**Background**

Fitters secure cable bundles, hoses and drive-joint boots with stainless steel ties. They need a hand-held cable tie tool that tightens the tie to a set force, locks it and cuts off the tail. Pliers leave the force to the fitter's feel, so some ties slip and others crush the hose. The tool is for daily use by trained fitters, who need the other hand to guide the tie.

**Goals**

- Tighten, lock and cut with one hand, without changing grip.
- Let the user set the tightening force from 350 N or less to 550 N or more, and read the setting on the tool.
- Keep the force at which a tie is locked within 10% either way, wherever in a squeeze it is reached.
- Hold the setting through a day's work.
- Take up at least 5 mm of band per squeeze.
- Let a misplaced tie be taken off without cutting it.

**Constraints**

- Ties: stainless band 6.35 mm wide and 0.38 mm thick, with a buckle up to 8 mm wide. The tie locks when a dimple is pressed into the band through the hole in the buckle's top. The tail is then cut close to the buckle.
- Hand force: 300 N at most, also when worn edges raise the cutting force to 2 kN.
- Mass: 0.6 kg at most.
- Length: 280 mm at most from end to end.
- Environment: workshops and vehicle yards, with dust, oil and knocks.
- Volume: 3,000 a year.
- Cost: a professional tool in the upper middle of the market. Cost matters, but less than a reliable lock.
- Maker: a hand-tool firm with turning, milling, grinding, sheet cutting, bending, welding and assembly. Its regular suppliers offer castings, forgings, stampings, mouldings, sintered parts, springs, heat treatment, coatings and standard hardware.

**Design reasoning**

**What the tie asks for**

The band's section is 6.35 × 0.38 = 2.4 mm². At a shear strength of 500 to 600 MPa it takes 1.2 to 1.45 kN to cut, and the brief's 2 kN covers worn edges. Pulling needs only 550 N but several millimetres of travel. One handle has to do both jobs, and it must not cut before the set force is reached.

**Pulling in short strokes**

A slotted spindle that winds up the band takes up slack quickly, but 550 N on a 5 mm radius needs 2.75 N·m from a second hand on a crank. I pull in strokes instead. One gripper rides in a sliding block and draws the band, and a second in the head holds it between squeezes.

A spring clamp would need a constant force of about 1.8 kN to hold 550 N at a friction of 0.15 on two faces. The grippers' teeth lie on a 14° spiral, so the band wedges them itself: 550 / tan 14° = 2.2 kN. A lever on the far flank tips the holding gripper open to free a misplaced tie.

The handle's second pivot lies 12 mm from its first. Over 19.6° it moves 4.1 mm, and the tension lever's arms of 23.4 and 32.5 mm raise that to 5.7 mm. The links' changing slant brings the stroke to 6.0 mm. With the hand 116 mm from the pivot, 550 N in the band takes about 80 N.

**Letting go at the set force**

The handle's first pivot sits in a trip lever that must stand firm until the set force and then yield. A spring straight against that pivot would have to hold about 800 N at 550 N in the band, and would push back harder through the whole cut. A toggle needs far less spring, and its resistance falls as it folds.

Each toggle arm is 13.5 mm long and rests 7.5° off the straight line. The links therefore act on the crank with an arm of 13.5 × sin 15° = 3.5 mm, while the spring's rod acts 10.5 mm from the crank's post. At the top setting:

- The spring gives 15 mm × 10.7 N/mm = 161 N.
- That holds 161 × 10.5 / 3.5 = 480 N along the links, or 9.8 N·m on the trip lever.
- The band loads that lever through an arm of about 17.4 mm, so it yields at some 560 N. The return spring's share brings this to an estimated 545 N.

The knob turns an M6 screw, and a nut that cannot turn compresses the spring. One turn is worth about 37 N in the band. The thread's lead angle of 3.4° is well below its friction angle, so the setting stays. A pin on the nut shows it in a window beside five ticks.

**Keeping the knife back until then**

Without a stop, a full squeeze on a slack tie would cut it. While the toggle stands, heels on its links catch spurs on the cutting lever and end the pull. They are pushed toward the point about which the links turn, so a hard squeeze does not fold the toggle. At 300 N by hand the catch carries an estimated 2.1 kN on two flats of 0.7 × 2 mm, or 750 MPa. Links and levers must be hardened to yield well above this; pivot play, which narrows the flats, has yet to be included.

When the toggle folds, the heels lift clear. The handle's tooth then raises the cutting lever by 10°, and a strut rocks the knife by 14.25°.

**Cutting and locking**

A sliding knife would need two long ground guides to hold its gap to the blade. A rocking knife needs one pin, which it shares with the fixed blade. The gap is 0.04 mm nominal, and the 4.03 mm bores on the 4 mm pin let it vary by up to 0.03 mm either way. The punch sits in the knife, so it dimples the band in the same movement.

At the edge, 2 kN × 11 mm = 22 N·m. The knife turns 14.25° for about 10° of handle, so the handle needs about 31 N·m on average, or 270 N by hand without friction.

Knife, blade and punch are O1 tool steel at 58 to 59 HRC.

**A shell that clamps on steel**

The halves are A380 aluminium with a nominal wall of 1.6 mm; steel of that thickness would weigh 2.9 times as much. They seat on four steel posts and on the head, and the seam stays 0.2 mm open, so steel sets the width. Sliding tongues on aluminium would wear it, so the block runs in two 2 mm spring steel guide plates glued into pockets.

**Making 3,000 a year**

- **Halves:** die cast with 3° of draft; seats, pockets and screw holes are machined, then the halves are powder coated.
- **Head, block, handle and knife:** investment cast, because their slots and blends would take long milling. Bores are finished afterwards, and the knife's shearing face is ground.
- **Grippers:** metal injection moulded with teeth and keyed bore, then hardened.
- **Flat levers, links, crank and strut:** laser cut from 42CrMo4 plate, with holes reamed or drilled in a jig. Their outlines can change without new tooling.
- **Release lever and guide plates:** laser cut, the lever from C45, bent at its tab and then hardened to some 45 HRC, the plates from hardened strip with their slots ground.
- **Fixed blade:** milled, hardened and ground at its edge and bores.
- **Posts, pins, punch, rod, plunger, nut and screws:** turned from bar.
- **Knob and sleeve:** moulded, the sleeve directly over the handle.

Springs are coiled from music wire. Standard screws, five dowel pins and the thrust washer are bought.

**Order of assembly**

1. Fit punch and strut to the knife. Build the head with holding gripper, release lever, blade and knife.
2. Rivet the toggle and the pull links. Join block, head, levers and sleeved handle into one linkage.
3. Fit guide plate and posts to the far half. Lay in the linkage and seat the return spring.
4. Build the setting spring unit with its nut wound right back, where the spring pushes with only 11 N, and lay it in the grip.
5. Glue the other guide plate into the near half and close it; fit screws, knob and label. Calibrate on a load cell.

**Check against the brief**

- **One hand, one grip:** to be tested. One handle does every step through about 30°, but open it stands some 70 mm from the grip at the middle of the sleeve. A hand has to span more than 100 mm over both, which is wide. If fitters can't reach, the grip must become slimmer or the handle's angle smaller.
- **Setting range:** to be tested. I estimate 245 to 545 N across the ticks without friction and 280 to 610 N greased, so the upper limit relies on friction. The setting spring must be 1 mm longer, which adds about 37 N.
- **Within 10%:** to be tested; the estimate is 3% either way over the stroke, before changes in friction, which adds some 12% at the top setting.
- **Setting can be read:** met by the window and its ticks, 2 mm or about 75 N apart, though not marked in newtons.
- **Setting holds:** to be tested. The thread is self-locking, but nothing locks the knob against a knock or a stray hand. It needs a detent or a lock.
- **Band per squeeze:** to be tested. The block moves 6.0 mm, but the grippers lose some of that as they close and bite.
- **Misplaced tie:** to be tested. A 40 N thumb puts an estimated 500 to 780 MPa on the release lever where the pin's flat keys it. Plain C45 yields at about 340 MPa, so the lever is hardened to some 45 HRC after bending, which lifts that above 1,000 MPa. Whether 40 N opens a gripper that holds 550 N has to be worked out.
- **Tie size:** met for the band, with a passage 6.9 mm wide and, under the open pulling gripper, 0.55 mm high. To be tested for the buckle: its channel is 8.2 mm wide as cast, which leaves only 0.2 mm of play.
- **Lock and close cut:** to be tested on ties.
- **Hand force:** missed at 2 kN, where greased joints need up to an estimated 360 N. A fresh edge at 1.5 kN needs about 270 N. From where the knife meets the band, the levers that drive it need at least 360 / 300 = 1.2 times the leverage, or more if the measured friction asks for it. The knife's free approach must be quicker in return, so that the cut keeps to its 10° of handle.
- **Mass:** missed. I aimed for 540 g, and the tool comes to about 635 g. The steel guides, the links and the separate trip lever are the price of the trip and the one-handle cut. At least 35 g must come off the head, the flat levers and the bar under the sleeve; how much their strength can spare has to be worked out.
- **Length:** met, about 251 mm of the 280 mm with the knife down.
- **Dust, oil and knocks:** to be tested. Nothing is sealed; the pivots run in PTFE grease and the grippers stay dry.
- **Cost:** not costed; suppliers' prices are needed before release.

Two weak spots remain. If the toggle trips in the last 0.15 mm of a stroke, friction may hold the heels, and the cut then waits for the next squeeze. The filling and porosity of the six castings are unproven. Before release, heels that stick need a reshaped catch, and sample castings must be cut open.

Not yet in the model that follows:

- **Cutting leverage and weight:** both hold up its release.
- **Longer setting spring and knob lock:** so do these.

design.py (build123d, millimetres) builds the pieces and their assembly, and ends with product, the parts list, where each made piece names the folder of its shop programs. Its other words: bodies: what moves as one, the first standing still; joins: how the copies of a body hold; joints: a tree, each at 0 in the pose drawn; holds_by: the pair that keeps a setting, or hand, or load; stops: copies that meet at the end of a range; loops: pins that close a linkage; couples: gears, screws, belts and cables; followers: pushed along until they touch; springs: their two ends; order: each copy with the way it comes from, and how far; show: about six seconds of the product at work; stands: false if it is held, hung or bolted down; yearly: how many are made in a year; spec: the ratings, loads, sizes and flows of such a product. Part 1 of 2:

FILE: design.py
"""Hand tool that tensions, dimple-locks and cuts 1/4 inch stainless steel ties."""
from functools import cache
from math import acos, atan2, copysign, cos, degrees, exp, radians, sin, tan

from build123d import *

# Flat pieces are drawn in the side view (x to the nose, y up, z across), each about its own pivot.


def polar(radius, angle):
    return Vector(radius * cos(radians(angle)), radius * sin(radians(angle)))


# Pivots and screws; pivots, tooth and guides run in PTFE grease, and the grippers stay dry
TENSION_POST, CUT_POST = Vector(49.5, 53), Vector(68.5, 49)
TOGGLE_POST, GRIP_POST = Vector(52.5, 68), Vector(-14, 140.5)
HEAD_SCREWS = [Vector(79.5, 32.5), Vector(91, 44)]
KNIFE_PIN, BLADE_SCREW = Vector(85.5, 6.5), Vector(75, 6.5)
FIRST_PIVOT, SECOND_PIVOT = Vector(63, 38.5), Vector(63.5, 26.5)  # of the handle
PULL_PIN, HOLD_PIN = Vector(63.5, 16.5), Vector(78.5, 16.5)  # of the grippers
PULL_LINK, PULL_LINKS = 9.5, [(SECOND_PIVOT, 157), (PULL_PIN, 152)]  # from handle and block to the tension lever
PULL_RIVETS = [pin + polar(PULL_LINK, angle) for pin, angle in PULL_LINKS]
STRUT_TOP, HORN, HORN_R = Vector(85, 57), Vector(89, 32), 4  # the strut leads from the cutting lever to the knife's horn
TOGGLE_ARM, TOGGLE_REST, KNEE_R = 13.5, 7.5, 4.2  # each arm of the toggle rests 7.5 degrees off the straight line
KNEE = TOGGLE_POST + polar(TOGGLE_ARM, TOGGLE_REST)
LEVER_TAIL = KNEE + polar(TOGGLE_ARM, -TOGGLE_REST)
NOSE, NOSE_R = polar(11, 36), 2.5  # the crank's nose, on which the rod bears
# The handle's tooth always comes up under the cutting lever's tip; both are crowned
CUT_TIP, TOOTH, TOOTH_R = Vector(43.9, 38), Location((-21.4, -6), 16), 6
# While the toggle stands, its links' heels catch the lever's spur and end the pull; they are pushed toward the point that they turn about, which doesn't fold the toggle
CATCH, CATCH_FACE, CATCH_R, CATCH_ANGLE = Location((61.3, 64.7), 19.5), 0.7, 0.4, 0.8
HANDLE_ANGLE, PULL_ANGLE, TRIP_ANGLE, CUT_ANGLE, KNIFE_ANGLE = 29.4, 11, 30.8, 10, 14.25
POST_HOLE, POST_D, POST_LENGTH, PAD_POST_LENGTH, POST_WALL, POST_THREAD = 7, 6.9, 16, 20, 4, 7.5
PIN, INDICATOR, PLAY, TIGHT, CHAMFER, DRILL_POINT = 4, 2, 0.1, 0.02, 0.3, 0.6
RIVET, RIVET_HEAD, EYE_R, FLUSH_RIVET, FLUSH_HEAD, PULL_LINK_R = 3, (4.5, 1), 4.5, 2.5, 4, 3.8  # the riveted ends of the links' pins

# Half widths of the layers, from the middle outward
CORE, CHANNEL, PLATE_AT, PLATE, FORK, OUTER = 3, 3.45, 3.2, 2, 5.5, 8  # the channel takes a 1/4 inch (6.35) tie
KNIFE_CHANNEL, KNIFE_SIDE, HEAD_SIDE, SIDE, PAD_SIDE = 3.6, 5.3, 8.2, 12, 14

# Housing
WALL, DRAFT, SEAM_GAP, CROWN_R, EDGE_R = 1.6, 3, 0.1, 7.5, 1.2
BACK = [(-80, 175.3, 0), (-2.7, 164.7, 104), (25, 106, 4), (40.5, 129, 9), (115, 43, 0), (115, -10, 0), (-80, -10, 0)]
BELLY = [(23, 73.5, 6), (40.3, 37, 20), (52, 15.8, 2.5), (75, 15.5, 30), (102.7, 19.5, 2.5), (102.7, 185, 2.5)]
KNIFE_NOTCH = [(82, 14, 0), (106, 14, 0), (106, 23.3, 0), (100.8, 23.3, 0), (96, 41.5, 1.2), (91.9, 35.5, 3), (91.7, 28, 4)]
PAD = [(40, 62, 4), (40.3, 47.5, 5), (56.5, 30.8, 5), (72.5, 31.3, 5), (83.5, 46.5, 4), (69.5, 62.3, 4)]
INSIDE = [(24.7, 74.8, 8), (42, 38, 20), (48.2, 27, 2), (72.5, 27, 2), (73.5, 36, 6), (87, 50.5, 6), (96.5, 50.5, 2), (96.5, 185, 2)]
PAD_INSIDE = [(41, 61, 3), (41.3, 48, 4), (57, 31.8, 4), (70.8, 32.3, 2.5), (71.5, 37, 4), (81, 47.5, 3), (69, 61.3, 3)]
LABEL_AT, LABEL_SIZE, LABEL_FILM = Location((66.3, 78), -48.5), (70, 11, 3.5), 0.2
GUIDE_AT, GUIDE_FROM, GUIDE_TO, GUIDE_LOW, GUIDE_HIGH, GUIDE_R = 8.4, 46, 77.5, 16.9, 24.5, 1.5  # pocket of the block's steel guide
TONGUE_FROM, TONGUE_TO, TONGUE_Y, TONGUE, TONGUE_SIDE = 60.5, 75, 20, 3, 10.1
HEAD_BOSS_D, SCREW_HOLE, COUNTERSINK = 9, 4.2, 9  # the head's screws carry the band's pull in shear

# Places along the knob's axis, from the housing's rear face
GRIP = Location((-59.5, 161), -36)
REAR_WALL, WASHER, COLLAR_END, THREAD_FROM, THREAD_TO, SHANK_END = 4, 1.6, 8.5, 10.5, 30, -15
NUT_AT, NUT_LENGTH, NUT_D, CUP, INDICATOR_AT = 18.5, 8, 16, 1, 3.5
NUT_BACK, NUT_ON, TICK_STEP = NUT_AT - COLLAR_END, 4, 2  # wound right back, the nut leaves the spring all but slack for assembly
SPRING_AT, PLUNGER_AT, PLUNGER_COLLAR, STEM_D, STEM = NUT_AT + NUT_LENGTH - CUP, 91.5, 3, 7.6, 38
COLLAR_D, RELIEF_D, FLAT_LENGTH, CUP_D, INDICATOR_DEPTH = 10, 4.6, 6, 13, 4.1
ROD_D, TENON_D, TENON_TIGHT, TENON, SEAT_DEPTH = 5, 4, 0.03, 7, 8.5
KNOB_D, KNOB_TOP_D, KNOB_RIBBED, KNOB_CAP_D, KNOB_LENGTH, KNOB_RIBS, KNOB_GAP = 23, 21.5, 19, 18.5, 22.5, 36, 0.4
KNOB_BORE, SHANK_D, FLAT = 6, 5.9, 1.7
KNOB_SCREW_AT, KNOB_SCREW_TURN = -6.5, -25  # its end stands a little proud of the ribs
RETURN_AT, RETURN_FROM = 130.5, -21.7  # the return spring lies across this axis

# Springs: wire, outside diameter, active coils, free length, fitted length
SETTING_SPRING = (2.2, 12.5, 20, 77, PLUNGER_AT - SPRING_AT)
RETURN_SPRING = (1, 9, 6, 22.5, 16.5)
KNIFE_SPRING = (0.7, 6, 9, 26, 20)
GRIPPER_SPRING = (0.3, 3, 4, 6, 4)
KNIFE_SEAT, KNIFE_CUP, CUP_HOLE = Vector(80.3, 25.5), 2.5, 6.2  # of the knife spring, in the head

# Band path, about the knife pin: the tail climbs the blade's ramp from a buckle that bears on its upright land, below the knife
BAND, EDGE, RAMP, LAND, KNIFE_BORE = 3.6, Vector(11, 0.6), 14, 2, 4.03
SEAM, BLADE_W = 69, 6.7  # the seam lies between head and block
SHEAR = Location(polar(EDGE.length + 0.04, 15), 15)  # the knife's shearing face passes 0.04 outside the blade's edge
SOLE, SOLE_ANGLE, RELIEF, BUCKLE_W, WHEEL_SLOT = 1, -7, 20, 8.2, (2.7, 2.7)  # the knife's flat sole lands square on the buckle
PUNCH_TILT, PUNCH_D, PUNCH_LENGTH, PUNCH_GROOVE, GROOVE_D = 10, 3, 18, 14, 2.2
PUNCH_TIP, PUNCH_TIP_R, PUNCH_NOSE_R, GROOVE_LENGTH = 1.6, 0.9, 0.7, 3.4
PUNCH = Location((14.5, 1), PUNCH_TILT)  # its tip dimples the band 0.7 deep before the knife meets the buckle
STUB_D, STUB_TO, SHANK_TO, SOCKET, SOCKET_DEPTH = 5, 8, -6.4, 2.5, 2  # the blade screw's threaded stub and plain shank

# Grippers, about their pins
ANVIL = KNIFE_PIN.Y + BAND - PULL_PIN.Y
GRIPPER_R, GRIPPER_STOP, GRIPPER_ROOF, GRIPPER_SPRING_Y, PASSAGE = 3.3, -4.8, 4, -2.6, 1.2
WEDGE_ANGLE, TEETH, TOOTH_STEP, TOOTH_DEPTH = 14, 5, 8, 0.35
GRIPPER_REST, GRIPPER_OPEN, GRIPPER_ANGLE = 6.5, 13, 22.3  # at rest the holding gripper lies on its anvil, and the pulling one stands 0.55 off
SPINDLE_D, SPINDLE_FLAT, CAM_R = 3.95, 1.5, 1  # the grippers' pins, and the head's cam that opens the pulling gripper
RELEASE, RELEASE_AT, RELEASE_LENGTH, TAB_ROOT, TAB = 1.5, -6.6, 12, -0.5, (7, 7)  # the release lever lies in the head's far flank
TAB_R, RELEASE_ANGLE = 1.5 * RELEASE, GRIPPER_REST + GRIPPER_ANGLE

# Handle
BAR = Location((-61, -1.5), 177)  # where the sleeve begins, from the first pivot
BAR_SIZE, BAR_LENGTH, SLEEVE_SIZE, SLEEVE_LENGTH = (12, 7), 106, (20, 12.5), 110.5
WEB, WEB_BLEND = 1.5, 2.5  # half the thickness of the spur's web


def grip(along, across=0):
    return (GRIP * Pos(along, across)).position


RETURN_SEAT = RETURN_FROM + RETURN_SPRING[-1]
ROD_END = (GRIP.inverse() * Pos(TOGGLE_POST + NOSE)).position.X - NOSE_R
ROD_LENGTH = ROD_END - PLUNGER_AT - PLUNGER_COLLAR
POSTS = [(TENSION_POST, PAD_POST_LENGTH), (CUT_POST, PAD_POST_LENGTH), (TOGGLE_POST, POST_LENGTH), (GRIP_POST, POST_LENGTH)]
UP = (Align.CENTER, Align.CENTER, Align.MIN)


def outline(corners):
    """A face through corners (x, y, radius)."""
    clockwise = sum(a[0] * b[1] - a[1] * b[0] for a, b in zip(corners, corners[1:] + corners[:1])) < 0
    with BuildSketch() as sketch:
        with BuildLine():
            Polyline([c[:2] for c in corners[::-1 if clockwise else 1]], close=True)
        make_face()
        for x, y, radius in corners:
            if radius:
                fillet(sketch.vertices().sort_by_distance((x, y, 0))[0], radius)
    return sketch.face()


def belt(*wheels):
    """The face inside a belt laid anticlockwise round wheels (centre, radius); it passes inside those of negative radius."""
    runs = []
    for (a, ra), (b, rb) in zip(wheels, wheels[1:] + wheels[:1]):
        way = Vector(b) - Vector(a)
        normal = degrees(atan2(way.Y, way.X) - acos((ra - rb) / way.length))
        runs.append((Vector(a) + polar(ra, normal), Vector(b) + polar(rb, normal)))
    with BuildSketch() as sketch:
        with BuildLine():
            for (start, end), (onward, _) in zip(runs, runs[1:] + runs[:1]):
                Line(start, end)
                TangentArc(end, onward, tangent=end - start)
        make_face()
    return sketch.face()


def slab(corners, half, mode=Mode.ADD):
    extrude(outline(corners), half, both=True, mode=mode)


def drafted(face, z_from, z_to, mode=Mode.ADD, taper=DRAFT):
    """A prism that narrows from z_from to z_to."""
    with BuildPart() as prism:
        extrude(face.moved(Pos(Z=z_from)), abs(z_to - z_from), dir=(0, 0, z_to - z_from))
        draft(prism.faces().sort_by(Axis.Z)[1:-1], Plane((0, 0, z_from), z_dir=(0, 0, z_to - z_from)), taper)
    add(prism.part, mode=mode)


def bore(d, *places):
    with Locations(*places):
        Cylinder(d / 2, 40, mode=Mode.SUBTRACT)


def turned(points):
    """A round piece about z, from its half section (radius, z)."""
    with BuildPart() as part:
        with BuildSketch(Plane.XZ):
            add(outline([(*p, 0)[:3] for p in points]))
        revolve()
    return part.part


def drilled(d, depth):
    return turned([(0, 0), (d / 2, 0), (d / 2, depth), (0, depth + DRILL_POINT * d / 2)])


def xy(point, radius=0):
    return point.X, point.Y, radius


def grip_face(start, end, low, high):
    return outline([xy(grip(*p)) for p in ((start, low), (end, low), (end, high), (start, high))])


def placed(place, corners):
    return [xy((place * Pos(x, y)).position, r) for x, y, r in corners]


def d_face():
    """The hole that a gripper's pin keys."""
    with BuildSketch() as sketch:
        Circle((SPINDLE_D + PLAY) / 2)
        split(bisect_by=Plane.XZ.offset(SPINDLE_FLAT + PLAY / 2), keep=Keep.BOTTOM)
    return sketch.face()


@cache
def housing_skin():
    """The outside of a half."""
    with BuildPart() as back:
        drafted(outline(BACK), 0, SIDE)
        fillet(back.edges().group_by(Axis.Z)[-1], CROWN_R)
    with BuildPart() as belly:
        drafted(outline([xy(grip(0, 30), 2.5), xy(grip(0, -13.8), 2.5), *BELLY]), 0, SIDE)
        fillet(belly.edges().group_by(Axis.Z)[-1], EDGE_R)
    with BuildPart() as skin:
        add(back.part)
        add(belly.part, mode=Mode.INTERSECT)
        drafted(outline(KNIFE_NOTCH), SIDE, 0, Mode.SUBTRACT)
        # Bevels at the nose
        with BuildSketch(Plane((97, 0, SIDE), x_dir=(1, 0, 0), z_dir=(0, 1, 0))):
            Polygon((-2, -1.2), (8, -1.2), (8, 4.8), align=None)
        extrude(amount=80, mode=Mode.SUBTRACT)
        with BuildSketch(Plane((75.5, 15, SIDE), x_dir=polar(1, -37), z_dir=polar(1, 53))):
            Polygon((-2, -0.7), (8, -0.7), (8, 2.8), align=None)
        extrude(amount=28, mode=Mode.SUBTRACT)
        # Pad over the levers' posts
        drafted(outline(PAD), SIDE, PAD_SIDE, taper=40)
        fillet(skin.edges().group_by(Axis.Z)[-1], EDGE_R)
        # Hanging loop
        drafted(outline([(-65, 152.8, 0), (-76.3, 144.3, 2.5), (-72, 139.3, 3), (-62, 139.8, 12), (-51, 137, 0), (-52, 146, 0)]), 0, 2.5)
        drafted(outline([(-68.3, 147.7, 0.8), (-73, 143.8, 0.8), (-70.5, 142, 0.8), (-63.5, 143.2, 0.8)]), 2.5, 0, Mode.SUBTRACT)
        split(bisect_by=Plane.XY.offset(SEAM_GAP))
    return skin.part


def return_seat_face():
    half = RETURN_SPRING[1] / 2 + 1.5
    return grip_face(RETURN_AT - half, RETURN_AT + half, RETURN_SEAT - 0.5, RETURN_SEAT + 2.9)


@cache
def housing_room():
    """The hollow of a half as cast, with its openings"""
    floor, nose_floor = SIDE - WALL, GUIDE_AT
    with BuildPart() as back:
        drafted(offset(outline(BACK), -WALL, mode=Mode.PRIVATE).face(), 0, floor)
        fillet(back.edges().group_by(Axis.Z)[-1], CROWN_R - WALL)
    with BuildPart() as deep:
        drafted(outline([xy(grip(REAR_WALL + 0.2, 30), 2), xy(grip(REAR_WALL + 0.2, -11.9), 2), *INSIDE]), 0, floor)
        fillet(deep.edges().group_by(Axis.Z)[-1], 1)
    closed = Pos(FIRST_PIVOT) * Rot(Z=-HANDLE_ANGLE)
    with BuildPart() as room:
        add(back.part)
        add(deep.part, mode=Mode.INTERSECT)
        drafted(outline(PAD_INSIDE), floor, PAD_SIDE - WALL, taper=40)
        # Mouth for handle, block and head, and the ledge that backs up the handle's ramp just past the end of a cut
        landing = placed(closed, [(-35, 4.17, 0), (-33, 5.62, 0)])
        drafted(outline([(22, 68.5, 0), (35, 60.5, 0), (90, 53, 0), (97, 53, 2), (97, 10, 0), (45, 10, 0)]), 0, nose_floor)
        drafted(outline([(26.5, 66, 0), *landing, (36, 63, 1), (27, 69, 0)]), floor, FORK, Mode.SUBTRACT)
        drafted(outline([(94, 10, 0), (106, 10, 0), (106, 41, 0), (100.5, 41, 1), (100.5, 55, 2), (94, 60, 0)]), 0, KNIFE_SIDE + 0.5)
        # Ribs that stop the nut, cradle the setting spring and guide the rod
        r = RETURN_SPRING[1] / 2
        for along, d, low, high in ((NUT_AT + NUT_LENGTH + NUT_ON + 1.2, 13.3, -18, 24), (66, 13.3, -19, 24), (99, ROD_D + 0.3, -20, 10), (RETURN_AT - r - 1.5, ROD_D + 0.3, -29, 30)):
            drafted(grip_face(along - 1.3, along + 1.3, low, high), floor, 0, Mode.SUBTRACT)
            with Locations(GRIP * Pos(along, 0) * Rot(Y=90)):
                Cylinder(d / 2, 3)
        # Pocket of the return spring, against the last rib: a side wall, a floor and the foot of the seat
        drafted(grip_face(RETURN_AT + r, RETURN_AT + r + 2.6, RETURN_SEAT - 5, RETURN_SEAT + 1), floor, 0, Mode.SUBTRACT)
        drafted(return_seat_face(), floor, r + 0.3, Mode.SUBTRACT)
        # Bosses of the posts, cored, and of the head
        for (at, length), radius, top in zip(POSTS, (6.3, 6.3, 5.6, 6.3), (nose_floor, FORK, CHANNEL, 6)):
            drafted(Face(Wire.make_circle(radius)).moved(Pos(at)), PAD_SIDE - WALL, top, Mode.SUBTRACT)
            drafted(Face(Wire.make_circle(POST_HOLE / 2 - 0.3)).moved(Pos(at)), top, length / 2 - 0.4)
        with Locations(*[Pos(at) * Pos(Z=HEAD_SIDE - 0.3) for at in HEAD_SCREWS]):
            Cylinder(HEAD_BOSS_D / 2, 2.5, align=UP, mode=Mode.SUBTRACT)
        # Bearing of the adjusting screw and seat of its washer
        with Locations(GRIP * Rot(Y=90)):
            Cylinder(3.1, 10)
        with Locations(GRIP * Pos(REAR_WALL, 0) * Rot(Y=90)):
            Cylinder(6.3, 2, align=UP)
        split(bisect_by=Plane.XY)
    return room.part


def spring_seat():
    """Stands out of the far half past the parting, so that the return spring is seated before the near half goes on"""
    r = RETURN_SPRING[1] / 2
    with BuildPart() as seat:
        drafted(return_seat_face(), SIDE - WALL, SEAM_GAP)
        drafted(grip_face(RETURN_AT - r, RETURN_AT + r, RETURN_SEAT + 0.05, RETURN_SEAT + 2.3), 1, -r)
    return seat.part


def guide_pocket():
    return outline([(GUIDE_FROM, GUIDE_LOW, 0), (GUIDE_TO, GUIDE_LOW, GUIDE_R), (GUIDE_TO, GUIDE_HIGH, GUIDE_R), (GUIDE_FROM, GUIDE_HIGH, 0)])


@cache
def housing_cuts():
    """What is machined out of a half: seats, spot faces, screw holes and the guide's pocket."""
    with BuildPart() as cuts:
        for at, length in POSTS:
            face = length / 2 + POST_WALL
            with Locations(at):
                Cylinder(POST_HOLE / 2, length / 2, align=UP)
                Cylinder(SCREW_HOLE / 2, face, align=UP)
            with Locations(Pos(at) * Pos(Z=face - COUNTERSINK / 2 + 1)):
                Cone(1, COUNTERSINK / 2 + 1, COUNTERSINK / 2, align=UP)
        with Locations(*HEAD_SCREWS):
            Cylinder(HEAD_BOSS_D / 2 + 0.5, HEAD_SIDE, align=UP)
            Cylinder(SCREW_HOLE / 2, PAD_SIDE, align=UP)
        extrude(guide_pocket().moved(Pos(Z=HEAD_SIDE)), GUIDE_AT + PLATE - HEAD_SIDE)
    return cuts.part


def label_face():
    with BuildSketch() as sketch:
        RectangleRounded(*LABEL_SIZE)
    return sketch.face()


def near_skin():
    with BuildPart() as skin:
        add(housing_skin())
        recess = offset(label_face(), 0.2, mode=Mode.PRIVATE).face()
        drafted(recess.moved(LABEL_AT), SIDE, SIDE - LABEL_FILM, Mode.SUBTRACT)
    return skin.part


def far_skin():
    """With the indicator's window and its scale"""
    with BuildPart() as skin:
        add(housing_skin())
        with BuildSketch(Plane.XY.offset(SIDE)):
            with Locations(GRIP * Pos(NUT_AT + INDICATOR_AT + (NUT_ON - NUT_BACK) / 2, 0)):
                SlotCenterToCenter(NUT_BACK + NUT_ON + 1, INDICATOR + 0.5)
        extrude(amount=-WALL, taper=DRAFT, mode=Mode.SUBTRACT)
        with BuildSketch(Plane.XY.offset(SIDE)):
            for k in range(5):  # the longer the tick, the tighter the tie
                with Locations(GRIP * Pos(NUT_AT + INDICATOR_AT + NUT_ON - k * TICK_STEP, -2.5)):
                    Rectangle(0.7, 4 - 0.5 * k, align=(Align.CENTER, Align.MAX))
        extrude(amount=-0.3, taper=20, mode=Mode.SUBTRACT)
    return skin.part


def make_near_housing():
    with BuildPart() as half:
        add(near_skin())
        add([housing_room(), housing_cuts()], mode=Mode.SUBTRACT)
    return half.part


def make_far_housing():
    with BuildPart() as half:
        add(far_skin())
        add([housing_room(), housing_cuts()], mode=Mode.SUBTRACT)
        add(spring_seat())
        mirror(about=Plane.XY, mode=Mode.REPLACE)
    return half.part


def make_guide_plate(stock=0):
    """Its slot guides a tongue of the block over the whole stroke"""
    low, high, front = GUIDE_LOW + 0.03, GUIDE_HIGH - 0.03, GUIDE_TO - 0.1
    under, over, end = TONGUE_Y - TONGUE / 2 - PLAY + stock, TONGUE_Y + TONGUE / 2 + PLAY - stock, TONGUE_TO + 0.5
    with BuildPart() as plate:
        extrude(outline([(52.3, low, 0.3), (front, low, GUIDE_R), (front, high, GUIDE_R), (48.2, high, 0.5), (49.8, over, 0.5), (end, over, 0.6), (end, under, 0.6), (51.5, under, 0.3)]), PLATE)
    return plate.part


def make_label():
    with BuildPart() as label:
        extrude(label_face(), LABEL_FILM)
    return label.part


@cache
def bar():
    """The handle's tapered and fluted bar, along x"""
    width, height = BAR_SIZE
    with BuildPart() as part:
        with BuildSketch(Plane.YZ):
            RectangleRounded(height, width, 1.5)
        extrude(amount=BAR_LENGTH, taper=0.5)
        with BuildSketch(Plane.XZ):
            SlotOverall(2 * BAR_LENGTH, width + 0.4)
        extrude(amount=height, both=True, mode=Mode.INTERSECT)
        for side in (1, -1):
            with BuildSketch(Plane.XY.offset(side * 2)):
                with Locations((BAR_LENGTH / 2 + 1, 0)):
                    SlotOverall(BAR_LENGTH - 14, 2.8)
            extrude(amount=side * width, mode=Mode.SUBTRACT)
    return part.part


def handle_slot():
    """Its floor carries the crowned tooth"""
    tooth = placed(TOOTH, [(-7.2, -3.2, 1), (0, 0, TOOTH_R), (3.1, -1.4, 0.4), (-1.6, -6.8, 8)])
    with BuildPart() as slot:
        slab([(-40, 12, 0), (-39, 0.5, 0), (-32, -3, 6), *tooth, (-23, -26, 0), (40, -26, 0), (40, 12, 0)], FORK)
    return slot.part

@cache
def handle_blank():
    neck, spur, crook = [xy((BAR * Pos(0, y)).position) for y in (3.7, -3.7)], (-57.4, -33.7), (-15.7, -9.3, 6)
    with BuildPart() as hollow:
        extrude(outline([(*spur, 0), crook, neck[0], (-70, -20, 0)]).moved(Pos(Z=WEB)), OUTER)
        fillet(hollow.edges().group_by(Axis.Z)[0], WEB_BLEND)
    with BuildPart() as handle:
        # Web of the spur, blended into spur and neck
        slab([(-56, -4, 0), (-54, -7.5, 3), (-45.5, -19, 13), (-52, -32, 0), (-26, -20, 0), (-21, -6, 0)], FORK)
        add([hollow.part, hollow.part.mirror()], mode=Mode.SUBTRACT)
        # Neck, root and spur; the notch on top clears the tension lever's post
        slab([*neck, (-40, 0.7, 4), (-33, 5.8, 2), (-29.7, 5.8, 1), (-29.3, -1.2, 4), (-19, -0.3, 10), (4.6, 5.6, 4.5), (4.2, -15.7, 3.7), (-10.5, -15.7, 2),
              (-13, -20.8, 1), (-24, -22, 25), (-54.6, -39.2, 1.5), (*spur, 1.5), crook], OUTER)
        fillet(handle.edges().filter_by(Plane.XY).filter_by(lambda e: abs(e.center().Z) > FORK + 1), 0.6)
        add(bar().moved(BAR))
        add(handle_slot(), mode=Mode.SUBTRACT)
    return handle.part


def make_handle():
    with BuildPart() as handle:
        add(handle_blank())
        bore(PIN - TIGHT, (0, 0), SECOND_PIVOT - FIRST_PIVOT)
    return handle.part


def sleeve_skin():
    width, height = SLEEVE_SIZE
    with BuildPart() as sleeve:
        for short, size in ((10, 1), (6.5, 0.93), (3, 0.62), (0, 0.14)):
            with BuildSketch(Plane.YZ.offset(SLEEVE_LENGTH - short)):
                RectangleRounded(height * size, width * size, 4.5 * size)
        loft()
        with BuildSketch(Plane.YZ):
            RectangleRounded(height, width, 4.5)
        extrude(amount=SLEEVE_LENGTH - 10)
    return sleeve.part


def make_sleeve():
    """Formed on the handle, whose flutes key it."""
    with BuildPart() as sleeve:
        add(sleeve_skin())
        add(bar(), mode=Mode.SUBTRACT)
    return sleeve.part


def gripper_seat(angle):
    """Where the spring meets a gripper that stands open by angle."""
    rim = GRIPPER_SPRING_Y - copysign(GRIPPER_SPRING[1] / 2, angle)
    return Pos((rim * sin(radians(angle)) - GRIPPER_R) / cos(radians(angle)), GRIPPER_SPRING_Y) * Rot(Y=-90)


def gripper_room(top, angle):
    """Band passage, gripper pocket and spring pocket, about the gripper's pin and open to the front"""
    with BuildPart() as room:
        slab([(-15, ANVIL, 0), (60, ANVIL, 0), (60, top, 0), (GRIPPER_STOP, top, 1), (GRIPPER_STOP, ANVIL + PASSAGE, 0), (-15, ANVIL + PASSAGE, 0)], CHANNEL)
        with Locations(gripper_seat(angle)):
            Cylinder(1.6, GRIPPER_SPRING[-1], align=UP)
    return room.part


def head_slot():
    """Room for blade, holding gripper, strut and knife, whose horn rests on its rear wall"""
    bridge, wall = KNIFE_SEAT.Y + KNIFE_CUP - KNIFE_PIN.Y, HORN.X - HORN_R - KNIFE_PIN.X
    with BuildPart() as slot:
        add(gripper_room(GRIPPER_ROOF, -GRIPPER_REST).moved(Pos(HOLD_PIN - KNIFE_PIN)))
        slab([(-22, -8, 0), (53, -8, 0), (53, BAND, 0), (-22, BAND, 0)], CHANNEL)
        slab([(-22, bridge, 0), (53, bridge, 0), (53, 46, 0), (-22, 46, 0)], CHANNEL)
        slab([(-3.7, -8, 0), (53, -8, 0), (53, 33, 0), (3, 33, 2), (wall, 29, 3), (wall, 18, 2), (-3.7, 14.5, 1)], FORK)
    return slot.part


@cache
def head_blank():
    rear, pin = SEAM - KNIFE_PIN.X, HOLD_PIN - KNIFE_PIN
    cam = PULL_PIN - KNIFE_PIN + Vector(GRIPPER_R + CAM_R, -2.6).rotate(Axis.Z, -GRIPPER_OPEN)
    with BuildPart() as head:
        slab([(rear, -3.5, 0.8), (1.5, -3.5, 5), (10.5, 1.8, 1), (10.5, 9.5, 7), (1.5, 14.5, 3), (1.5, 26.5, 8), (10, 34.5, 4), (10, 42, 4.5), (2.5, 42, 5),
              (-10.7, 27.7, 5), (-10.7, 17.5, 3), (rear, 11.5, 2)], HEAD_SIDE)
        fillet(head.edges().filter_by(Plane.XY), 0.4)
        # Cam that tips the pulling gripper open as the block comes home
        extrude(belt((cam, CAM_R), ((rear + 1.5, cam.Y), CAM_R)), CORE - 0.2, both=True)
        # Recess of the release lever
        extrude(outline(placed(Pos(pin), [(-12, -16, 0), (3.3, -16, 0), (3.3, 3.5, 3.3), (-12, 3.5, 0)])).moved(Pos(Z=RELEASE_AT)), -PLATE, mode=Mode.SUBTRACT)
        add(head_slot(), mode=Mode.SUBTRACT)
    return head.part


def make_head():
    with BuildPart() as head:
        add(head_blank())
        bore(PIN - TIGHT, (0, 0))
        bore(PIN, HOLD_PIN - KNIFE_PIN, BLADE_SCREW - KNIFE_PIN)
        bore(4, *[at - KNIFE_PIN for at in HEAD_SCREWS])  # M4
        with Locations(BLADE_SCREW - KNIFE_PIN):
            Cylinder(STUB_D / 2, SIDE, align=UP, mode=Mode.SUBTRACT)  # M5
        add(drilled(CUP_HOLE, KNIFE_CUP).moved(Pos(KNIFE_SEAT - KNIFE_PIN + (0, KNIFE_CUP)) * Rot(X=90)), mode=Mode.SUBTRACT)
    return head.part


def blade_outline(stock=0):
    """Anvil, ramp, edge and upright land"""
    rear, edge = SEAM + 0.2 - KNIFE_PIN.X, EDGE + (stock, stock * (1 - sin(radians(RAMP))) / cos(radians(RAMP)))
    return outline([(rear, -3.4, 0.5), (1.5, -3.4, 5), (edge.X, EDGE.Y - LAND, 0), xy(edge), (edge.X - (BAND - edge.Y) / tan(radians(RAMP)), BAND, 8), (rear, BAND, 0.5)])


def make_blade():
    with BuildPart() as blade:
        extrude(blade_outline(), BLADE_W / 2, both=True)
        bore(KNIFE_BORE, (0, 0))
        bore(PIN, BLADE_SCREW - KNIFE_PIN)
    return blade.part


def make_blade_screw():
    """The shoulder of its M5 stub clamps the blade to the head's far cheek, and its plain shank takes the cut"""
    r, shoulder = SPINDLE_D / 2, BLADE_W - CHANNEL
    with BuildPart() as screw:
        add(turned([(0, SHANK_TO), (r - CHAMFER, SHANK_TO), (r, SHANK_TO + CHAMFER), (r, shoulder), (STUB_D / 2, shoulder), (STUB_D / 2, STUB_TO - CHAMFER), (STUB_D / 2 - CHAMFER, STUB_TO), (0, STUB_TO)]))
        add(drilled(SOCKET, SOCKET).moved(Pos(Z=STUB_TO) * Rot(X=180)), mode=Mode.SUBTRACT)
        with BuildSketch(Plane.XY.offset(STUB_TO)):
            RegularPolygon(SOCKET / 2, 6, major_radius=False)
        extrude(amount=-SOCKET_DEPTH, mode=Mode.SUBTRACT)
    return screw.part


def knife_slot():
    """Channels for blade and buckle, open downward, with the sole between them and a funnel for the tail"""
    heel, half = SHEAR.position - polar(1, SOLE_ANGLE), BUCKLE_W / 2
    toe, mouth = SHEAR.position + polar(SOLE, SOLE_ANGLE), SHEAR.position.X - WHEEL_SLOT[0]
    with BuildPart() as slot:
        slab([(-8, -40, 0), (heel.X, -40, 0), (heel.X, 4.6, 0), (-2, 5.3, 0), (-2, 16, 0), (-8, 16, 0)], KNIFE_CHANNEL)
        slab([(mouth, -40, 0), (26, -40, 0), xy(toe + polar(16, RELIEF)), xy(toe), xy(heel), (mouth, heel.Y, 0)], half)
        with BuildSketch(Plane.XZ.offset(-heel.Y)):
            Polygon((mouth, -half), (mouth, half), (mouth - 1.5, KNIFE_CHANNEL), (mouth - 1.5, -KNIFE_CHANNEL), align=None)
        extrude(amount=40)
    return slot.part


def knife_fork():
    """For the strut, open to the rear"""
    r = HORN_R + 0.3
    with BuildPart() as fork:
        slab(placed(Pos(HORN - KNIFE_PIN), [(-40, -r, 0), (r, -r, r), (r, 12, 0), (-40, 12, 0)]), PLATE_AT)
    return fork.part


@cache
def knife_blank(stock=0):
    (width, height), rear = WHEEL_SLOT, HORN.X - HORN_R - KNIFE_PIN.X
    with BuildPart() as knife:
        slab([(-3.3, -3.4, 3.2), (1.4, -3.4, 4), (9.5, 1.2, 1), (12, 1.2, 0), (12, 0.2, 0), (18, 0.8, 0), (18, 13.5, 3), (11, 31.5, 2), (4.5, 31.5, 2), (rear, 28.5, 3), (rear, 24, 3),
              (rear + 0.4, 17.5, 3), (-3.3, 13.5, 3)], KNIFE_SIDE)
        slab([(12, 0.2, 0), (18, 0.8, 0), (18, 2.6, 0), (12, 2.6, 0)], KNIFE_SIDE + 0.6)  # lips that guide the buckle
        # Slot right across, along which a wheel grinds the shearing face, and its round relief
        slab(placed(SHEAR, [(-stock, -6, 0), (-stock, height, 0), (-width, height, 0), (-width, -6, 0)]), SIDE, Mode.SUBTRACT)
        bore(width + 0.4, SHEAR * Pos(-width / 2, height))
        add([knife_slot(), knife_fork()], mode=Mode.SUBTRACT)
    return knife.part


def make_knife():
    with BuildPart() as knife:
        add(knife_blank())
        bore(KNIFE_BORE, (0, 0))
        bore(PIN + PLAY, HORN - KNIFE_PIN)
        add(drilled(PUNCH_D + PLAY, PUNCH_LENGTH).moved(PUNCH * Rot(X=-90)), mode=Mode.SUBTRACT)
        with Locations(PUNCH * Pos(0, PUNCH_GROOVE)):
            Cylinder(1.5, 20, mode=Mode.SUBTRACT)  # M3
    return knife.part


def make_punch():
    """Its tail seats in the bottom of the knife's bore"""
    r, neck = PUNCH_D / 2, [PUNCH_GROOVE - GROOVE_LENGTH / 2, PUNCH_GROOVE + GROOVE_LENGTH / 2]
    return turned([(0, 0), (PUNCH_TIP_R, 0, PUNCH_NOSE_R), (PUNCH_TIP_R, PUNCH_TIP, 0.4), (r, PUNCH_TIP + r - PUNCH_TIP_R), (r, neck[0]), *[(GROOVE_D / 2, z) for z in neck], (r, neck[1]),
                   (r, PUNCH_LENGTH), (r - 0.5, PUNCH_LENGTH + CHAMFER), (0, PUNCH_LENGTH + CHAMFER)])


def block_slot():
    """Room for gripper, links and the tension lever's foot, and for the head between the tongues"""
    front = SEAM - PULL_PIN.X
    with BuildPart() as slot:
        slab([(GRIPPER_STOP, -4.5, 0), (60, -4.5, 0), (60, 8, 0), (GRIPPER_STOP, 8, 0)], FORK)
        slab([(4, ANVIL, 0), (5.5, ANVIL - 0.5, 0), (60, ANVIL - 0.5, 0), (60, ANVIL, 0)], CHANNEL)  # lead-in for the tail
        slab([(-15, -2.8, 0), (60, -2.8, 0), (60, 8, 0), (-15, 8, 0)], FORK)
        slab([(-15, -2.8, 0), (GRIPPER_STOP, -2.8, 0), (GRIPPER_STOP, 0, 0), (-15, 0, 0)], CORE - 0.2, Mode.SUBTRACT)  # the spring's tower stays
        add(gripper_room(8, GRIPPER_OPEN))
        slab([(front, 0, 0), (60, 0, 0), (60, 8, 0), (front, 8, 0)], GUIDE_AT + PLAY)
    return slot.part


@cache
def block_blank():
    front, top = SEAM - PULL_PIN.X, TONGUE_Y + TONGUE / 2 - PULL_PIN.Y
    start, end, under = TONGUE_FROM - PULL_PIN.X, TONGUE_TO - PULL_PIN.X, top - TONGUE
    with BuildPart() as block:
        slab([(front, -13.5, 0.8), (front, top, 0), (-10.5, top, 0), (-10.5, -2.5, 4), (-3, -13.5, 2.5)], HEAD_SIDE)
        fillet(block.edges().filter_by(Plane.XY).filter_by(lambda e: e.center().Y < top - 0.1), 0.4)
        # Tongues with crowned ends; they reach forward to where the band's line and the links' cross, so that the block doesn't cock
        slab([(start, under + 0.2, 0.5), (start + 1.8, under, 15), (end - 1.8, under, 15), (end, under + 0.2, 0.5),
              (end, top - 0.2, 0.5), (end - 1.8, top, 15), (start + 1.8, top, 15), (start, top - 0.2, 0.5)], TONGUE_SIDE)
        add(block_slot(), mode=Mode.SUBTRACT)
    return block.part


def make_tension_block():
    with BuildPart() as block:
        add(block_blank())
        bore(PIN + PLAY, (0, 0))
    return block.part


def make_gripper():
    """Its teeth lie on a spiral, so that the band wedges them, and only the anvil stops them"""
    wedge, r = radians(WEDGE_ANGLE), GRIPPER_R
    tips = [(-ANVIL / cos(wedge) * exp(-tan(wedge) * radians(k * TOOTH_STEP)), k * TOOTH_STEP - WEDGE_ANGLE - GRIPPER_REST - 90) for k in range(TEETH + 1)]
    teeth = [xy(polar(radius - depth, angle)) for radius, angle in tips for depth in (TOOTH_DEPTH, 0)][:-1]
    with BuildPart() as gripper:
        slab([(-r, r, 3.2), (-r, -4.6, 0), *teeth, (r, -4.3, 0.8), (r, r, 3.2)], CORE)
        extrude(d_face(), CORE, both=True, mode=Mode.SUBTRACT)
    return gripper.part


def make_gripper_pin():
    """Its flat keys the gripper and the release lever"""
    r = SPINDLE_D / 2
    with BuildPart() as pin:
        add(turned([(0, -HEAD_SIDE), (r - CHAMFER, -HEAD_SIDE), (r, CHAMFER - HEAD_SIDE), (r, HEAD_SIDE - CHAMFER), (r - CHAMFER, HEAD_SIDE), (0, HEAD_SIDE)]))
        split(bisect_by=Plane.XZ.offset(SPINDLE_FLAT), keep=Keep.BOTTOM)
    return pin.part


def release_outline(tab=0):
    """The arm with its hole, and with tab the flat blank."""
    root, top = TAB_ROOT, TAB[0] - RELEASE_LENGTH
    flange = [(root, top, 0), (root - tab, top, 2), (root - tab, -RELEASE_LENGTH, 2)] if tab else [(root, top, 0), (root, -RELEASE_LENGTH, 0)]
    return outline([(3.1, 3.1, 3), (-3.1, 3.1, 3), (-3.1, -2, 2), (root, top + 1.5, 0), *flange, (2.4, -RELEASE_LENGTH, 1), (3.1, 0, 0)]) - d_face().rotate(Axis.Z, GRIPPER_REST)


def make_release_lever():
    """Pushed back, its tab tips the holding gripper open"""
    (length, height), outside = TAB, TAB_R + RELEASE
    with BuildPart() as lever:
        extrude(release_outline(), -RELEASE)
        with BuildSketch(Plane.XZ.offset(RELEASE_LENGTH)):
            with Locations((TAB_ROOT, -outside)):
                Circle(outside)
                Circle(TAB_R, mode=Mode.SUBTRACT)
                Rectangle(10, 10, align=(Align.MAX, Align.MIN), mode=Mode.INTERSECT)
        extrude(amount=-length)
        with BuildSketch(Plane.YZ.offset(TAB_ROOT - TAB_R)):
            add(outline([(-RELEASE_LENGTH, -outside, 0), (length - RELEASE_LENGTH, -outside, 0), (length - RELEASE_LENGTH, -height, 2), (-RELEASE_LENGTH, -height, 2)]))
        extrude(amount=-RELEASE)
    return lever.part


def make_tension_lever():
    """Links join its foot to handle and block, and the return spring sits on its tongue"""
    upper, lower = (at - TENSION_POST for at in PULL_RIVETS)
    tail = placed(Pos(-TENSION_POST) * GRIP * Pos(RETURN_AT, RETURN_FROM), [(5, 0, 2), (1.6, 0, 0.3), (1.2, 3.5, 1), (-1.2, 3.5, 1), (-1.6, 0, 0.3), (-4, 0, 0.5), (-1.5, -3, 2)])
    with BuildPart() as lever:
        slab([*tail, (-7.5, 3, 8), (-5.5, -5.5, 6), (1.5, -8, 4), (upper.X - 4, upper.Y, 10), (lower.X - 3.7, lower.Y - 3.6, 3.5), (lower.X + 3.7, lower.Y - 3.6, 3.5),
              (upper.X + 3.7, upper.Y + 2, 10), (7.3, -14, 10), (6.3, 6.5, 6.3), (-6, 6.5, 8)], CORE)
        bore(POST_HOLE, (0, 0))
        bore(PIN + PLAY, upper, lower)
    return lever.part


def make_pull_link():
    """"""
    with BuildPart() as link:
        with BuildSketch():
            SlotCenterPoint((PULL_LINK / 2, 0), (0, 0), 2 * PULL_LINK_R)
        extrude(amount=PLATE)
        bore(PIN + PLAY, (0, 0))
        with Locations((PULL_LINK, 0, PLATE)):
            CounterSinkHole(FLUSH_RIVET / 2, FLUSH_HEAD / 2, counter_sink_angle=90)
    return link.part


def make_trip_lever():
    """It carries the handle's first pivot, and the toggle's knee rests on its shoulder"""
    pivot, tail, knee = (at - CUT_POST for at in (FIRST_PIVOT, LEVER_TAIL, KNEE))
    shoulder = knee.Y - KNEE_R
    with BuildPart() as lever:
        extrude(belt((pivot, 4.5), ((0, 0), 6.3), (tail, KNEE_R), ((-0.2, shoulder + 2.5), -2.5), ((-5, shoulder - 1.5), 1.5), ((-19, 2), -12.3)), CORE, both=True)
        bore(POST_HOLE, (0, 0))
        bore(PIN + PLAY, pivot, tail)
    return lever.part


def make_cutting_lever(stock=0):
    """One of two plates: once the toggle has freed its spur, the handle's tooth lifts its tail until the seat on top meets the tension lever's post"""
    under, top = Location(CUT_TIP - CUT_POST, CUT_ANGLE), STRUT_TOP - CUT_POST
    seat = (TENSION_POST - CUT_POST).rotate(Axis.Z, CUT_ANGLE)
    spur = placed(Rot(Z=CATCH_ANGLE) * Pos(-CUT_POST) * CATCH, [(0, -8.3, 2), (0, CATCH_FACE + CATCH_R, CATCH_R), (-3.5, CATCH_FACE + CATCH_R, 2)])
    with BuildPart() as lever:
        slab([*placed(under, [(-2.1, 1.7, 0.4), (0, -stock, TOOTH_R), (32.4, -stock, 6)]), xy(top + (6.7, -1.7), EYE_R), xy(top + (2.8, 6), EYE_R), *spur,
              xy(seat + (3.8, 0.5), 0), xy(seat + (-1.8, -2.7), 0)], PLATE / 2)
        bore(POST_D + 1, seat + (0, 0.5))
        bore(POST_HOLE, (0, 0))
        bore(RIVET, top)
    return lever.part


def make_strut():
    """The knife spring stands in its notch"""
    top, half = STRUT_TOP - HORN, KNIFE_SPRING[1] / 2 + 0.15
    notch = placed(Pos(KNIFE_SEAT - HORN), [(x, KNIFE_SPRING[-1] + y, r) for x, y, r in ((-half - 1.5, 3, 4), (-half - 1.5, -2.5, 0.7), (-half, -2.5, 0.7), (-half, 0, 0.2), (half, 0, 0.2))])
    with BuildPart() as strut:
        slab([(-3.1, -4.3, 3.6), (4.3, -3.1, 3.6), xy(top + (3.5, 4.7), 3.8), xy(top + (-3, 4), 3.8), *notch], CORE)
        bore(PIN - TIGHT, (0, 0))
        bore(PIN + PLAY, top)
    return strut.part


def make_toggle_crank():
    """The rod bears on its nose"""
    knee = KNEE - TOGGLE_POST
    with BuildPart() as crank:
        extrude(belt(((0, 0), 6.2), ((7.7, -5.3), -3), (knee, KNEE_R), (NOSE, NOSE_R), ((4.4, 5.8), -1)), CORE, both=True)
        bore(POST_HOLE, (0, 0))
        bore(PIN + PLAY, knee)
    return crank.part


def make_toggle_link():
    """Its heel, under the knee, catches the cutting lever's spur"""
    catch = Rot(Z=TOGGLE_REST) * Pos(-KNEE) * CATCH
    heel = [((catch * Pos(r, y)).position, r) for y, r in ((2, 2), (0, CATCH_R))]
    with BuildPart() as link:
        extrude(belt(((0, 0), EYE_R), *heel, ((TOGGLE_ARM, 0), EYE_R)), PLATE)
        bore(RIVET, (0, 0), (TOGGLE_ARM, 0))
    return link.part


def shouldered(d, head):
    """A pin whose shoulder sets the gap between two plates, from the diameter of its ends and the half section of a head."""
    half = [(PIN / 2, PLATE_AT), (d / 2, PLATE_AT), *head]
    return turned([(r, -z) for r, z in half[::-1]] + half)


def make_link_pin():
    """Riveted over at both ends"""
    face, (d, height) = PLATE_AT + PLATE, RIVET_HEAD
    return shouldered(RIVET, [(RIVET / 2, face), (d / 2, face), (d / 2 - 0.5, face + height), (0, face + height)])


def make_flush_pin():
    """Riveted into the pull links' countersinks"""
    face = PLATE_AT + PLATE
    return shouldered(FLUSH_RIVET, [(FLUSH_RIVET / 2, face - (FLUSH_HEAD - FLUSH_RIVET) / 2), (FLUSH_HEAD / 2, face), (0, face)])


def make_post(length=POST_LENGTH):
    """Tapped M4 from both ends"""
    r = POST_D / 2
    half = [(1.65, POST_THREAD), (2, POST_THREAD), (2, 0), (r - CHAMFER, 0), (r, CHAMFER)]
    return turned(half + [(x, length - z) for x, z in half[::-1]])


def make_pad_post():
    return make_post(PAD_POST_LENGTH)


def make_adjusting_screw():
    """M6, with a flat for the knob's set screw"""
    r, collar, relief = SHANK_D / 2, REAR_WALL + WASHER, RELIEF_D / 2
    with BuildPart() as screw:
        add(turned([(0, SHANK_END), (r - CHAMFER, SHANK_END), (r, SHANK_END + CHAMFER), (r, collar), (COLLAR_D / 2, collar), (COLLAR_D / 2, COLLAR_END), (relief, COLLAR_END),
                    (relief, THREAD_FROM), (3, THREAD_FROM), (3, THREAD_TO - 3 + relief), (relief, THREAD_TO), (0, THREAD_TO)]))
        with Locations((0, FLAT + r, KNOB_SCREW_AT)):
            Box(10, SHANK_D, FLAT_LENGTH, mode=Mode.SUBTRACT)
    return screw.part

def make_adjusting_nut():
    """M6, cupped for the setting spring"""
    r, floor = NUT_D / 2, NUT_LENGTH - CUP
    with BuildPart() as nut:
        add(turned([(3, 0), (r - CHAMFER, 0), (r, CHAMFER), (r, NUT_LENGTH - CHAMFER), (r - CHAMFER, NUT_LENGTH), (CUP_D / 2, NUT_LENGTH), (CUP_D / 2, floor), (3, floor)]))
        add(drilled(INDICATOR - TIGHT, INDICATOR_DEPTH).moved(Pos(r, 0, INDICATOR_AT) * Rot(Y=-90)), mode=Mode.SUBTRACT)
    return nut.part


def make_plunger():
    """Its stem guides the setting spring"""
    r, stem = SETTING_SPRING[1] / 2, STEM_D / 2
    with BuildPart() as plunger:
        add(turned([(0, -STEM), (stem - CHAMFER, -STEM), (stem, CHAMFER - STEM), (stem, 0), (r, 0), (r, PLUNGER_COLLAR - CHAMFER), (r - CHAMFER, PLUNGER_COLLAR), (0, PLUNGER_COLLAR)]))
        add(drilled(TENON_D, SEAT_DEPTH).moved(Pos(Z=PLUNGER_COLLAR) * Rot(X=180)), mode=Mode.SUBTRACT)
    return plunger.part


def make_push_rod():
    """Its tenon is pressed into the plunger"""
    r, tenon = ROD_D / 2, (TENON_D + TENON_TIGHT) / 2
    return turned([(0, -TENON), (tenon - CHAMFER, -TENON), (tenon, CHAMFER - TENON), (tenon, 0), (r, 0), (r, ROD_LENGTH - CHAMFER), (r - CHAMFER, ROD_LENGTH), (0, ROD_LENGTH)])


def knob_skin():
    with BuildPart() as knob:
        for z, d, groove in ((0, KNOB_D, 0.5), (KNOB_RIBBED, KNOB_TOP_D, 0.7)):
            with BuildSketch(Plane.XY.offset(z)):
                Circle(d / 2)
                with PolarLocations(d / 2, KNOB_RIBS, 180 / KNOB_RIBS):
                    Circle(groove, mode=Mode.SUBTRACT)
        loft(ruled=True)
        add(turned([(0, KNOB_RIBBED), (KNOB_CAP_D / 2 + 0.2, KNOB_RIBBED), (KNOB_CAP_D / 2, KNOB_LENGTH - 0.5, 1.3), (0, KNOB_LENGTH)]))
    return knob.part


def knob_room():
    """Cored bore, and three pockets between spokes"""
    with BuildPart() as room:
        with BuildSketch():
            Circle(8.8)
            Circle(5, mode=Mode.SUBTRACT)
            with PolarLocations(6, 2, 210, 240):
                Rectangle(8, 1.4, mode=Mode.SUBTRACT)
            with Locations((0, 6)):
                Rectangle(5.6, 8, mode=Mode.SUBTRACT)
            Circle(KNOB_BORE / 2 - 0.2)
        extrude(amount=KNOB_RIBBED, taper=1)
    return room.part


def make_knob():
    with BuildPart() as knob:
        add(knob_skin())
        add([knob_room(), drilled(KNOB_BORE, -SHANK_END)], mode=Mode.SUBTRACT)
        with Locations(Pos(Z=-KNOB_SCREW_AT - KNOB_GAP) * Rot(X=-90)):
            Cylinder(2, KNOB_D, align=UP, mode=Mode.SUBTRACT)  # M4
    return knob.part


def coil(wire, outer, coils, free, fitted):
    return turned([(outer / 2 - wire, 0), (outer / 2, 0), (outer / 2, fitted), (outer / 2 - wire, fitted)])


def make_setting_spring():
    return coil(*SETTING_SPRING)


def make_return_spring():
    return coil(*RETURN_SPRING)


def make_knife_spring():
    return coil(*KNIFE_SPRING)


def make_gripper_spring():
    return coil(*GRIPPER_SPRING)


def make_dowel(d, length):
    """ISO 8734"""
    lead = {2: 0.35, 4: 0.63}[d]
    return turned([(0, 0), (d / 2 - lead * tan(radians(15)), 0), (d / 2, lead), (d / 2, length, 0.08 * d), (0, length)])


def make_socket_screw(d, length, head, key, top):
    """A shank below z = 0 and its head's half section, with a hexagon socket."""
    with BuildPart() as screw:
        add(turned([(0, -length), (0.39 * d, -length), (d / 2, 0.12 * d - length), *head, (0, top)]))
        with BuildSketch(Plane.XY.offset(top)):
            RegularPolygon(key / 2, 6, major_radius=False)
        extrude(amount=-0.45 * d, mode=Mode.SUBTRACT)
    return screw.part


def make_cap_screw(d, length, head_d, key):
    """ISO 4762"""
    return make_socket_screw(d, length, [(d / 2, 0), (head_d / 2, 0), (head_d / 2, 0.9 * d), (head_d / 2 - 0.1 * d, d)], key, d)


def make_countersunk_screw():
    """ISO 10642 M4x10"""
    return make_socket_screw(4, 10, [(2, -2.48), (4.48, 0)], 2.5, 0)


def make_set_screw(d, length):
    """ISO 4026"""
    return make_socket_screw(d, length, [(d / 2, 0)], d / 2, 0)


def make_washer():
    """ISO 7089 M6"""
    return turned([(3.2, 0), (6, 0), (6, WASHER), (3.2, WASHER)])


VIEW = Location(Plane.XZ)
AXIS = VIEW * GRIP * Rot(Y=90)
SPINDLE = AXIS * Rot(Z=KNOB_SCREW_TURN)
NEAR, FAR = Rot(), Rot(X=180)


def at(point, across=0):
    return VIEW * Pos(point) * Pos(Z=across)


PLATES = (PLATE_AT, -PLATE_AT - PLATE)
RETURN_PLACE = VIEW * GRIP * Pos(RETURN_AT, RETURN_FROM) * Rot(X=-90)
KNIFE_PLACE = at(KNIFE_SEAT) * Rot(X=-90)
GRIPPERS = [(PULL_PIN, GRIPPER_OPEN), (HOLD_PIN, -GRIPPER_REST)]
GRIPPER_PLACES = [at(pin) * gripper_seat(angle) for pin, angle in GRIPPERS]

if __name__ == "__main__":
    post, pad_post, guide, gripper, gripper_pin, gripper_spring = make_post(), make_pad_post(), make_guide_plate(), make_gripper(), make_gripper_pin(), make_gripper_spring()
    plate, link, pull_link, link_pin, flush_pin = make_cutting_lever(), make_toggle_link(), make_pull_link(), make_link_pin(), make_flush_pin()
    post_screw, head_screw, dowel_pin = make_countersunk_screw(), make_cap_screw(4, 8, 7, 3), make_dowel(PIN, 16)
    assembly = Compound(children=[
        VIEW * make_far_housing(),  # Far housing-1
        VIEW * make_near_housing(),  # Near housing-1
        VIEW * LABEL_AT * Pos(Z=SIDE - LABEL_FILM) * make_label(),  # Label-1
        *[VIEW * Pos(Z=z) * guide for z in (GUIDE_AT, -GUIDE_AT - PLATE)],  # Guide plate
        *[at(place, -length / 2) * pad_post for place, length in POSTS[:2]],  # Pad post
        *[at(place, -length / 2) * post for place, length in POSTS[2:]],  # Post
        *[at(place) * side * Pos(Z=length / 2 + POST_WALL) * post_screw for side in (NEAR, FAR) for place, length in POSTS],  # Post screw
        *[at(place) * side * Pos(Z=SIDE) * head_screw for side in (NEAR, FAR) for place in HEAD_SCREWS],  # Head screw
        at(KNIFE_PIN) * make_head(),  # Head-1
        at(KNIFE_PIN, BLADE_W / 2 - CHANNEL) * make_blade(),  # Fixed blade-1
        at(BLADE_SCREW) * make_blade_screw(),  # Blade screw-1
        at(KNIFE_PIN) * make_knife(),  # Knife-1
        at(KNIFE_PIN) * PUNCH * Rot(X=-90) * make_punch(),  # Punch-1
        at(KNIFE_PIN) * PUNCH * Pos(0, PUNCH_GROOVE, GROOVE_D / 2 + 5) * make_cap_screw(3, 5, 5.5, 2.5),  # Punch screw-1
        at(PULL_PIN) * make_tension_block(),  # Tension block-1
        *[at(pin) * Rot(Z=-angle) * gripper for pin, angle in GRIPPERS],  # Gripper
        *[at(pin) * Rot(Z=-angle) * gripper_pin for pin, angle in GRIPPERS],  # Gripper pin
        *[place * gripper_spring for place in GRIPPER_PLACES],  # Gripper spring
        at(HOLD_PIN, RELEASE_AT - PLAY / 2) * make_release_lever(),  # Release lever-1
        at(KNIFE_PIN, -OUTER) * dowel_pin,  # Nose pin-1
        at(TENSION_POST) * make_tension_lever(),  # Tension lever-1
        *[at(pin) * Rot(Z=angle) * side * Pos(Z=PLATE_AT) * pull_link for pin, angle in PULL_LINKS for side in (NEAR, FAR)],  # Pull link
        *[at(pin) * flush_pin for pin in PULL_RIVETS],  # Flush pin
        RETURN_PLACE * make_return_spring(),  # Return spring-1
        at(CUT_POST) * make_trip_lever(),  # Trip lever-1
        *[at(CUT_POST, z + PLATE / 2) * plate for z in PLATES],  # Cutting lever
        at(HORN) * make_strut(),  # Strut-1
        at(HORN, -5) * make_dowel(PIN, 10),  # Strut pin-1
        KNIFE_PLACE * make_knife_spring(),  # Knife spring-1
        at(TOGGLE_POST) * make_toggle_crank(),  # Toggle crank-1
        *[at(KNEE, z) * Rot(Z=-TOGGLE_REST) * link for z in PLATES],  # Toggle link
        *[at(pin) * link_pin for pin in (KNEE, LEVER_TAIL, STRUT_TOP)],  # Link pin
        at(FIRST_PIVOT) * make_handle(),  # Handle-1
        at(FIRST_PIVOT) * BAR * make_sleeve(),  # Sleeve-1
        *[at(pin, -OUTER) * dowel_pin for pin in (FIRST_PIVOT, SECOND_PIVOT)],  # Handle pin
        SPINDLE * make_adjusting_screw(),  # Adjusting screw-1
        AXIS * Pos(Z=REAR_WALL) * make_washer(),  # Thrust washer-1
        AXIS * Pos(Z=NUT_AT) * make_adjusting_nut(),  # Adjusting nut-1
        AXIS * Pos(NUT_D / 2 - INDICATOR_DEPTH + 8, 0, NUT_AT + INDICATOR_AT) * Rot(Y=-90) * make_dowel(INDICATOR, 8),  # Indicator pin-1
        AXIS * Pos(Z=SPRING_AT) * make_setting_spring(),  # Setting spring-1
        AXIS * Pos(Z=PLUNGER_AT) * make_plunger(),  # Plunger-1
        AXIS * Pos(Z=PLUNGER_AT + PLUNGER_COLLAR) * make_push_rod(),  # Push rod-1
        SPINDLE * Pos(Z=-KNOB_GAP) * Rot(Y=180) * make_knob(),  # Knob-1
        SPINDLE * Pos(0, FLAT + 10, KNOB_SCREW_AT) * Rot(X=-90) * make_set_screw(4, 10),  # Knob screw-1
    ])


def spot(point):
    return [point.X, 0, point.Y]


def made(folder, material, finish, **more):
    return {"folder": folder, "material": material, "finish": finish, **more}


def thread(male, start, end, d=6, pitch=1, at=Vector()):
    return {"male": male, "d": d, "pitch": pitch, "from": [at.X, at.Y, start], "to": [at.X, at.Y, end]}
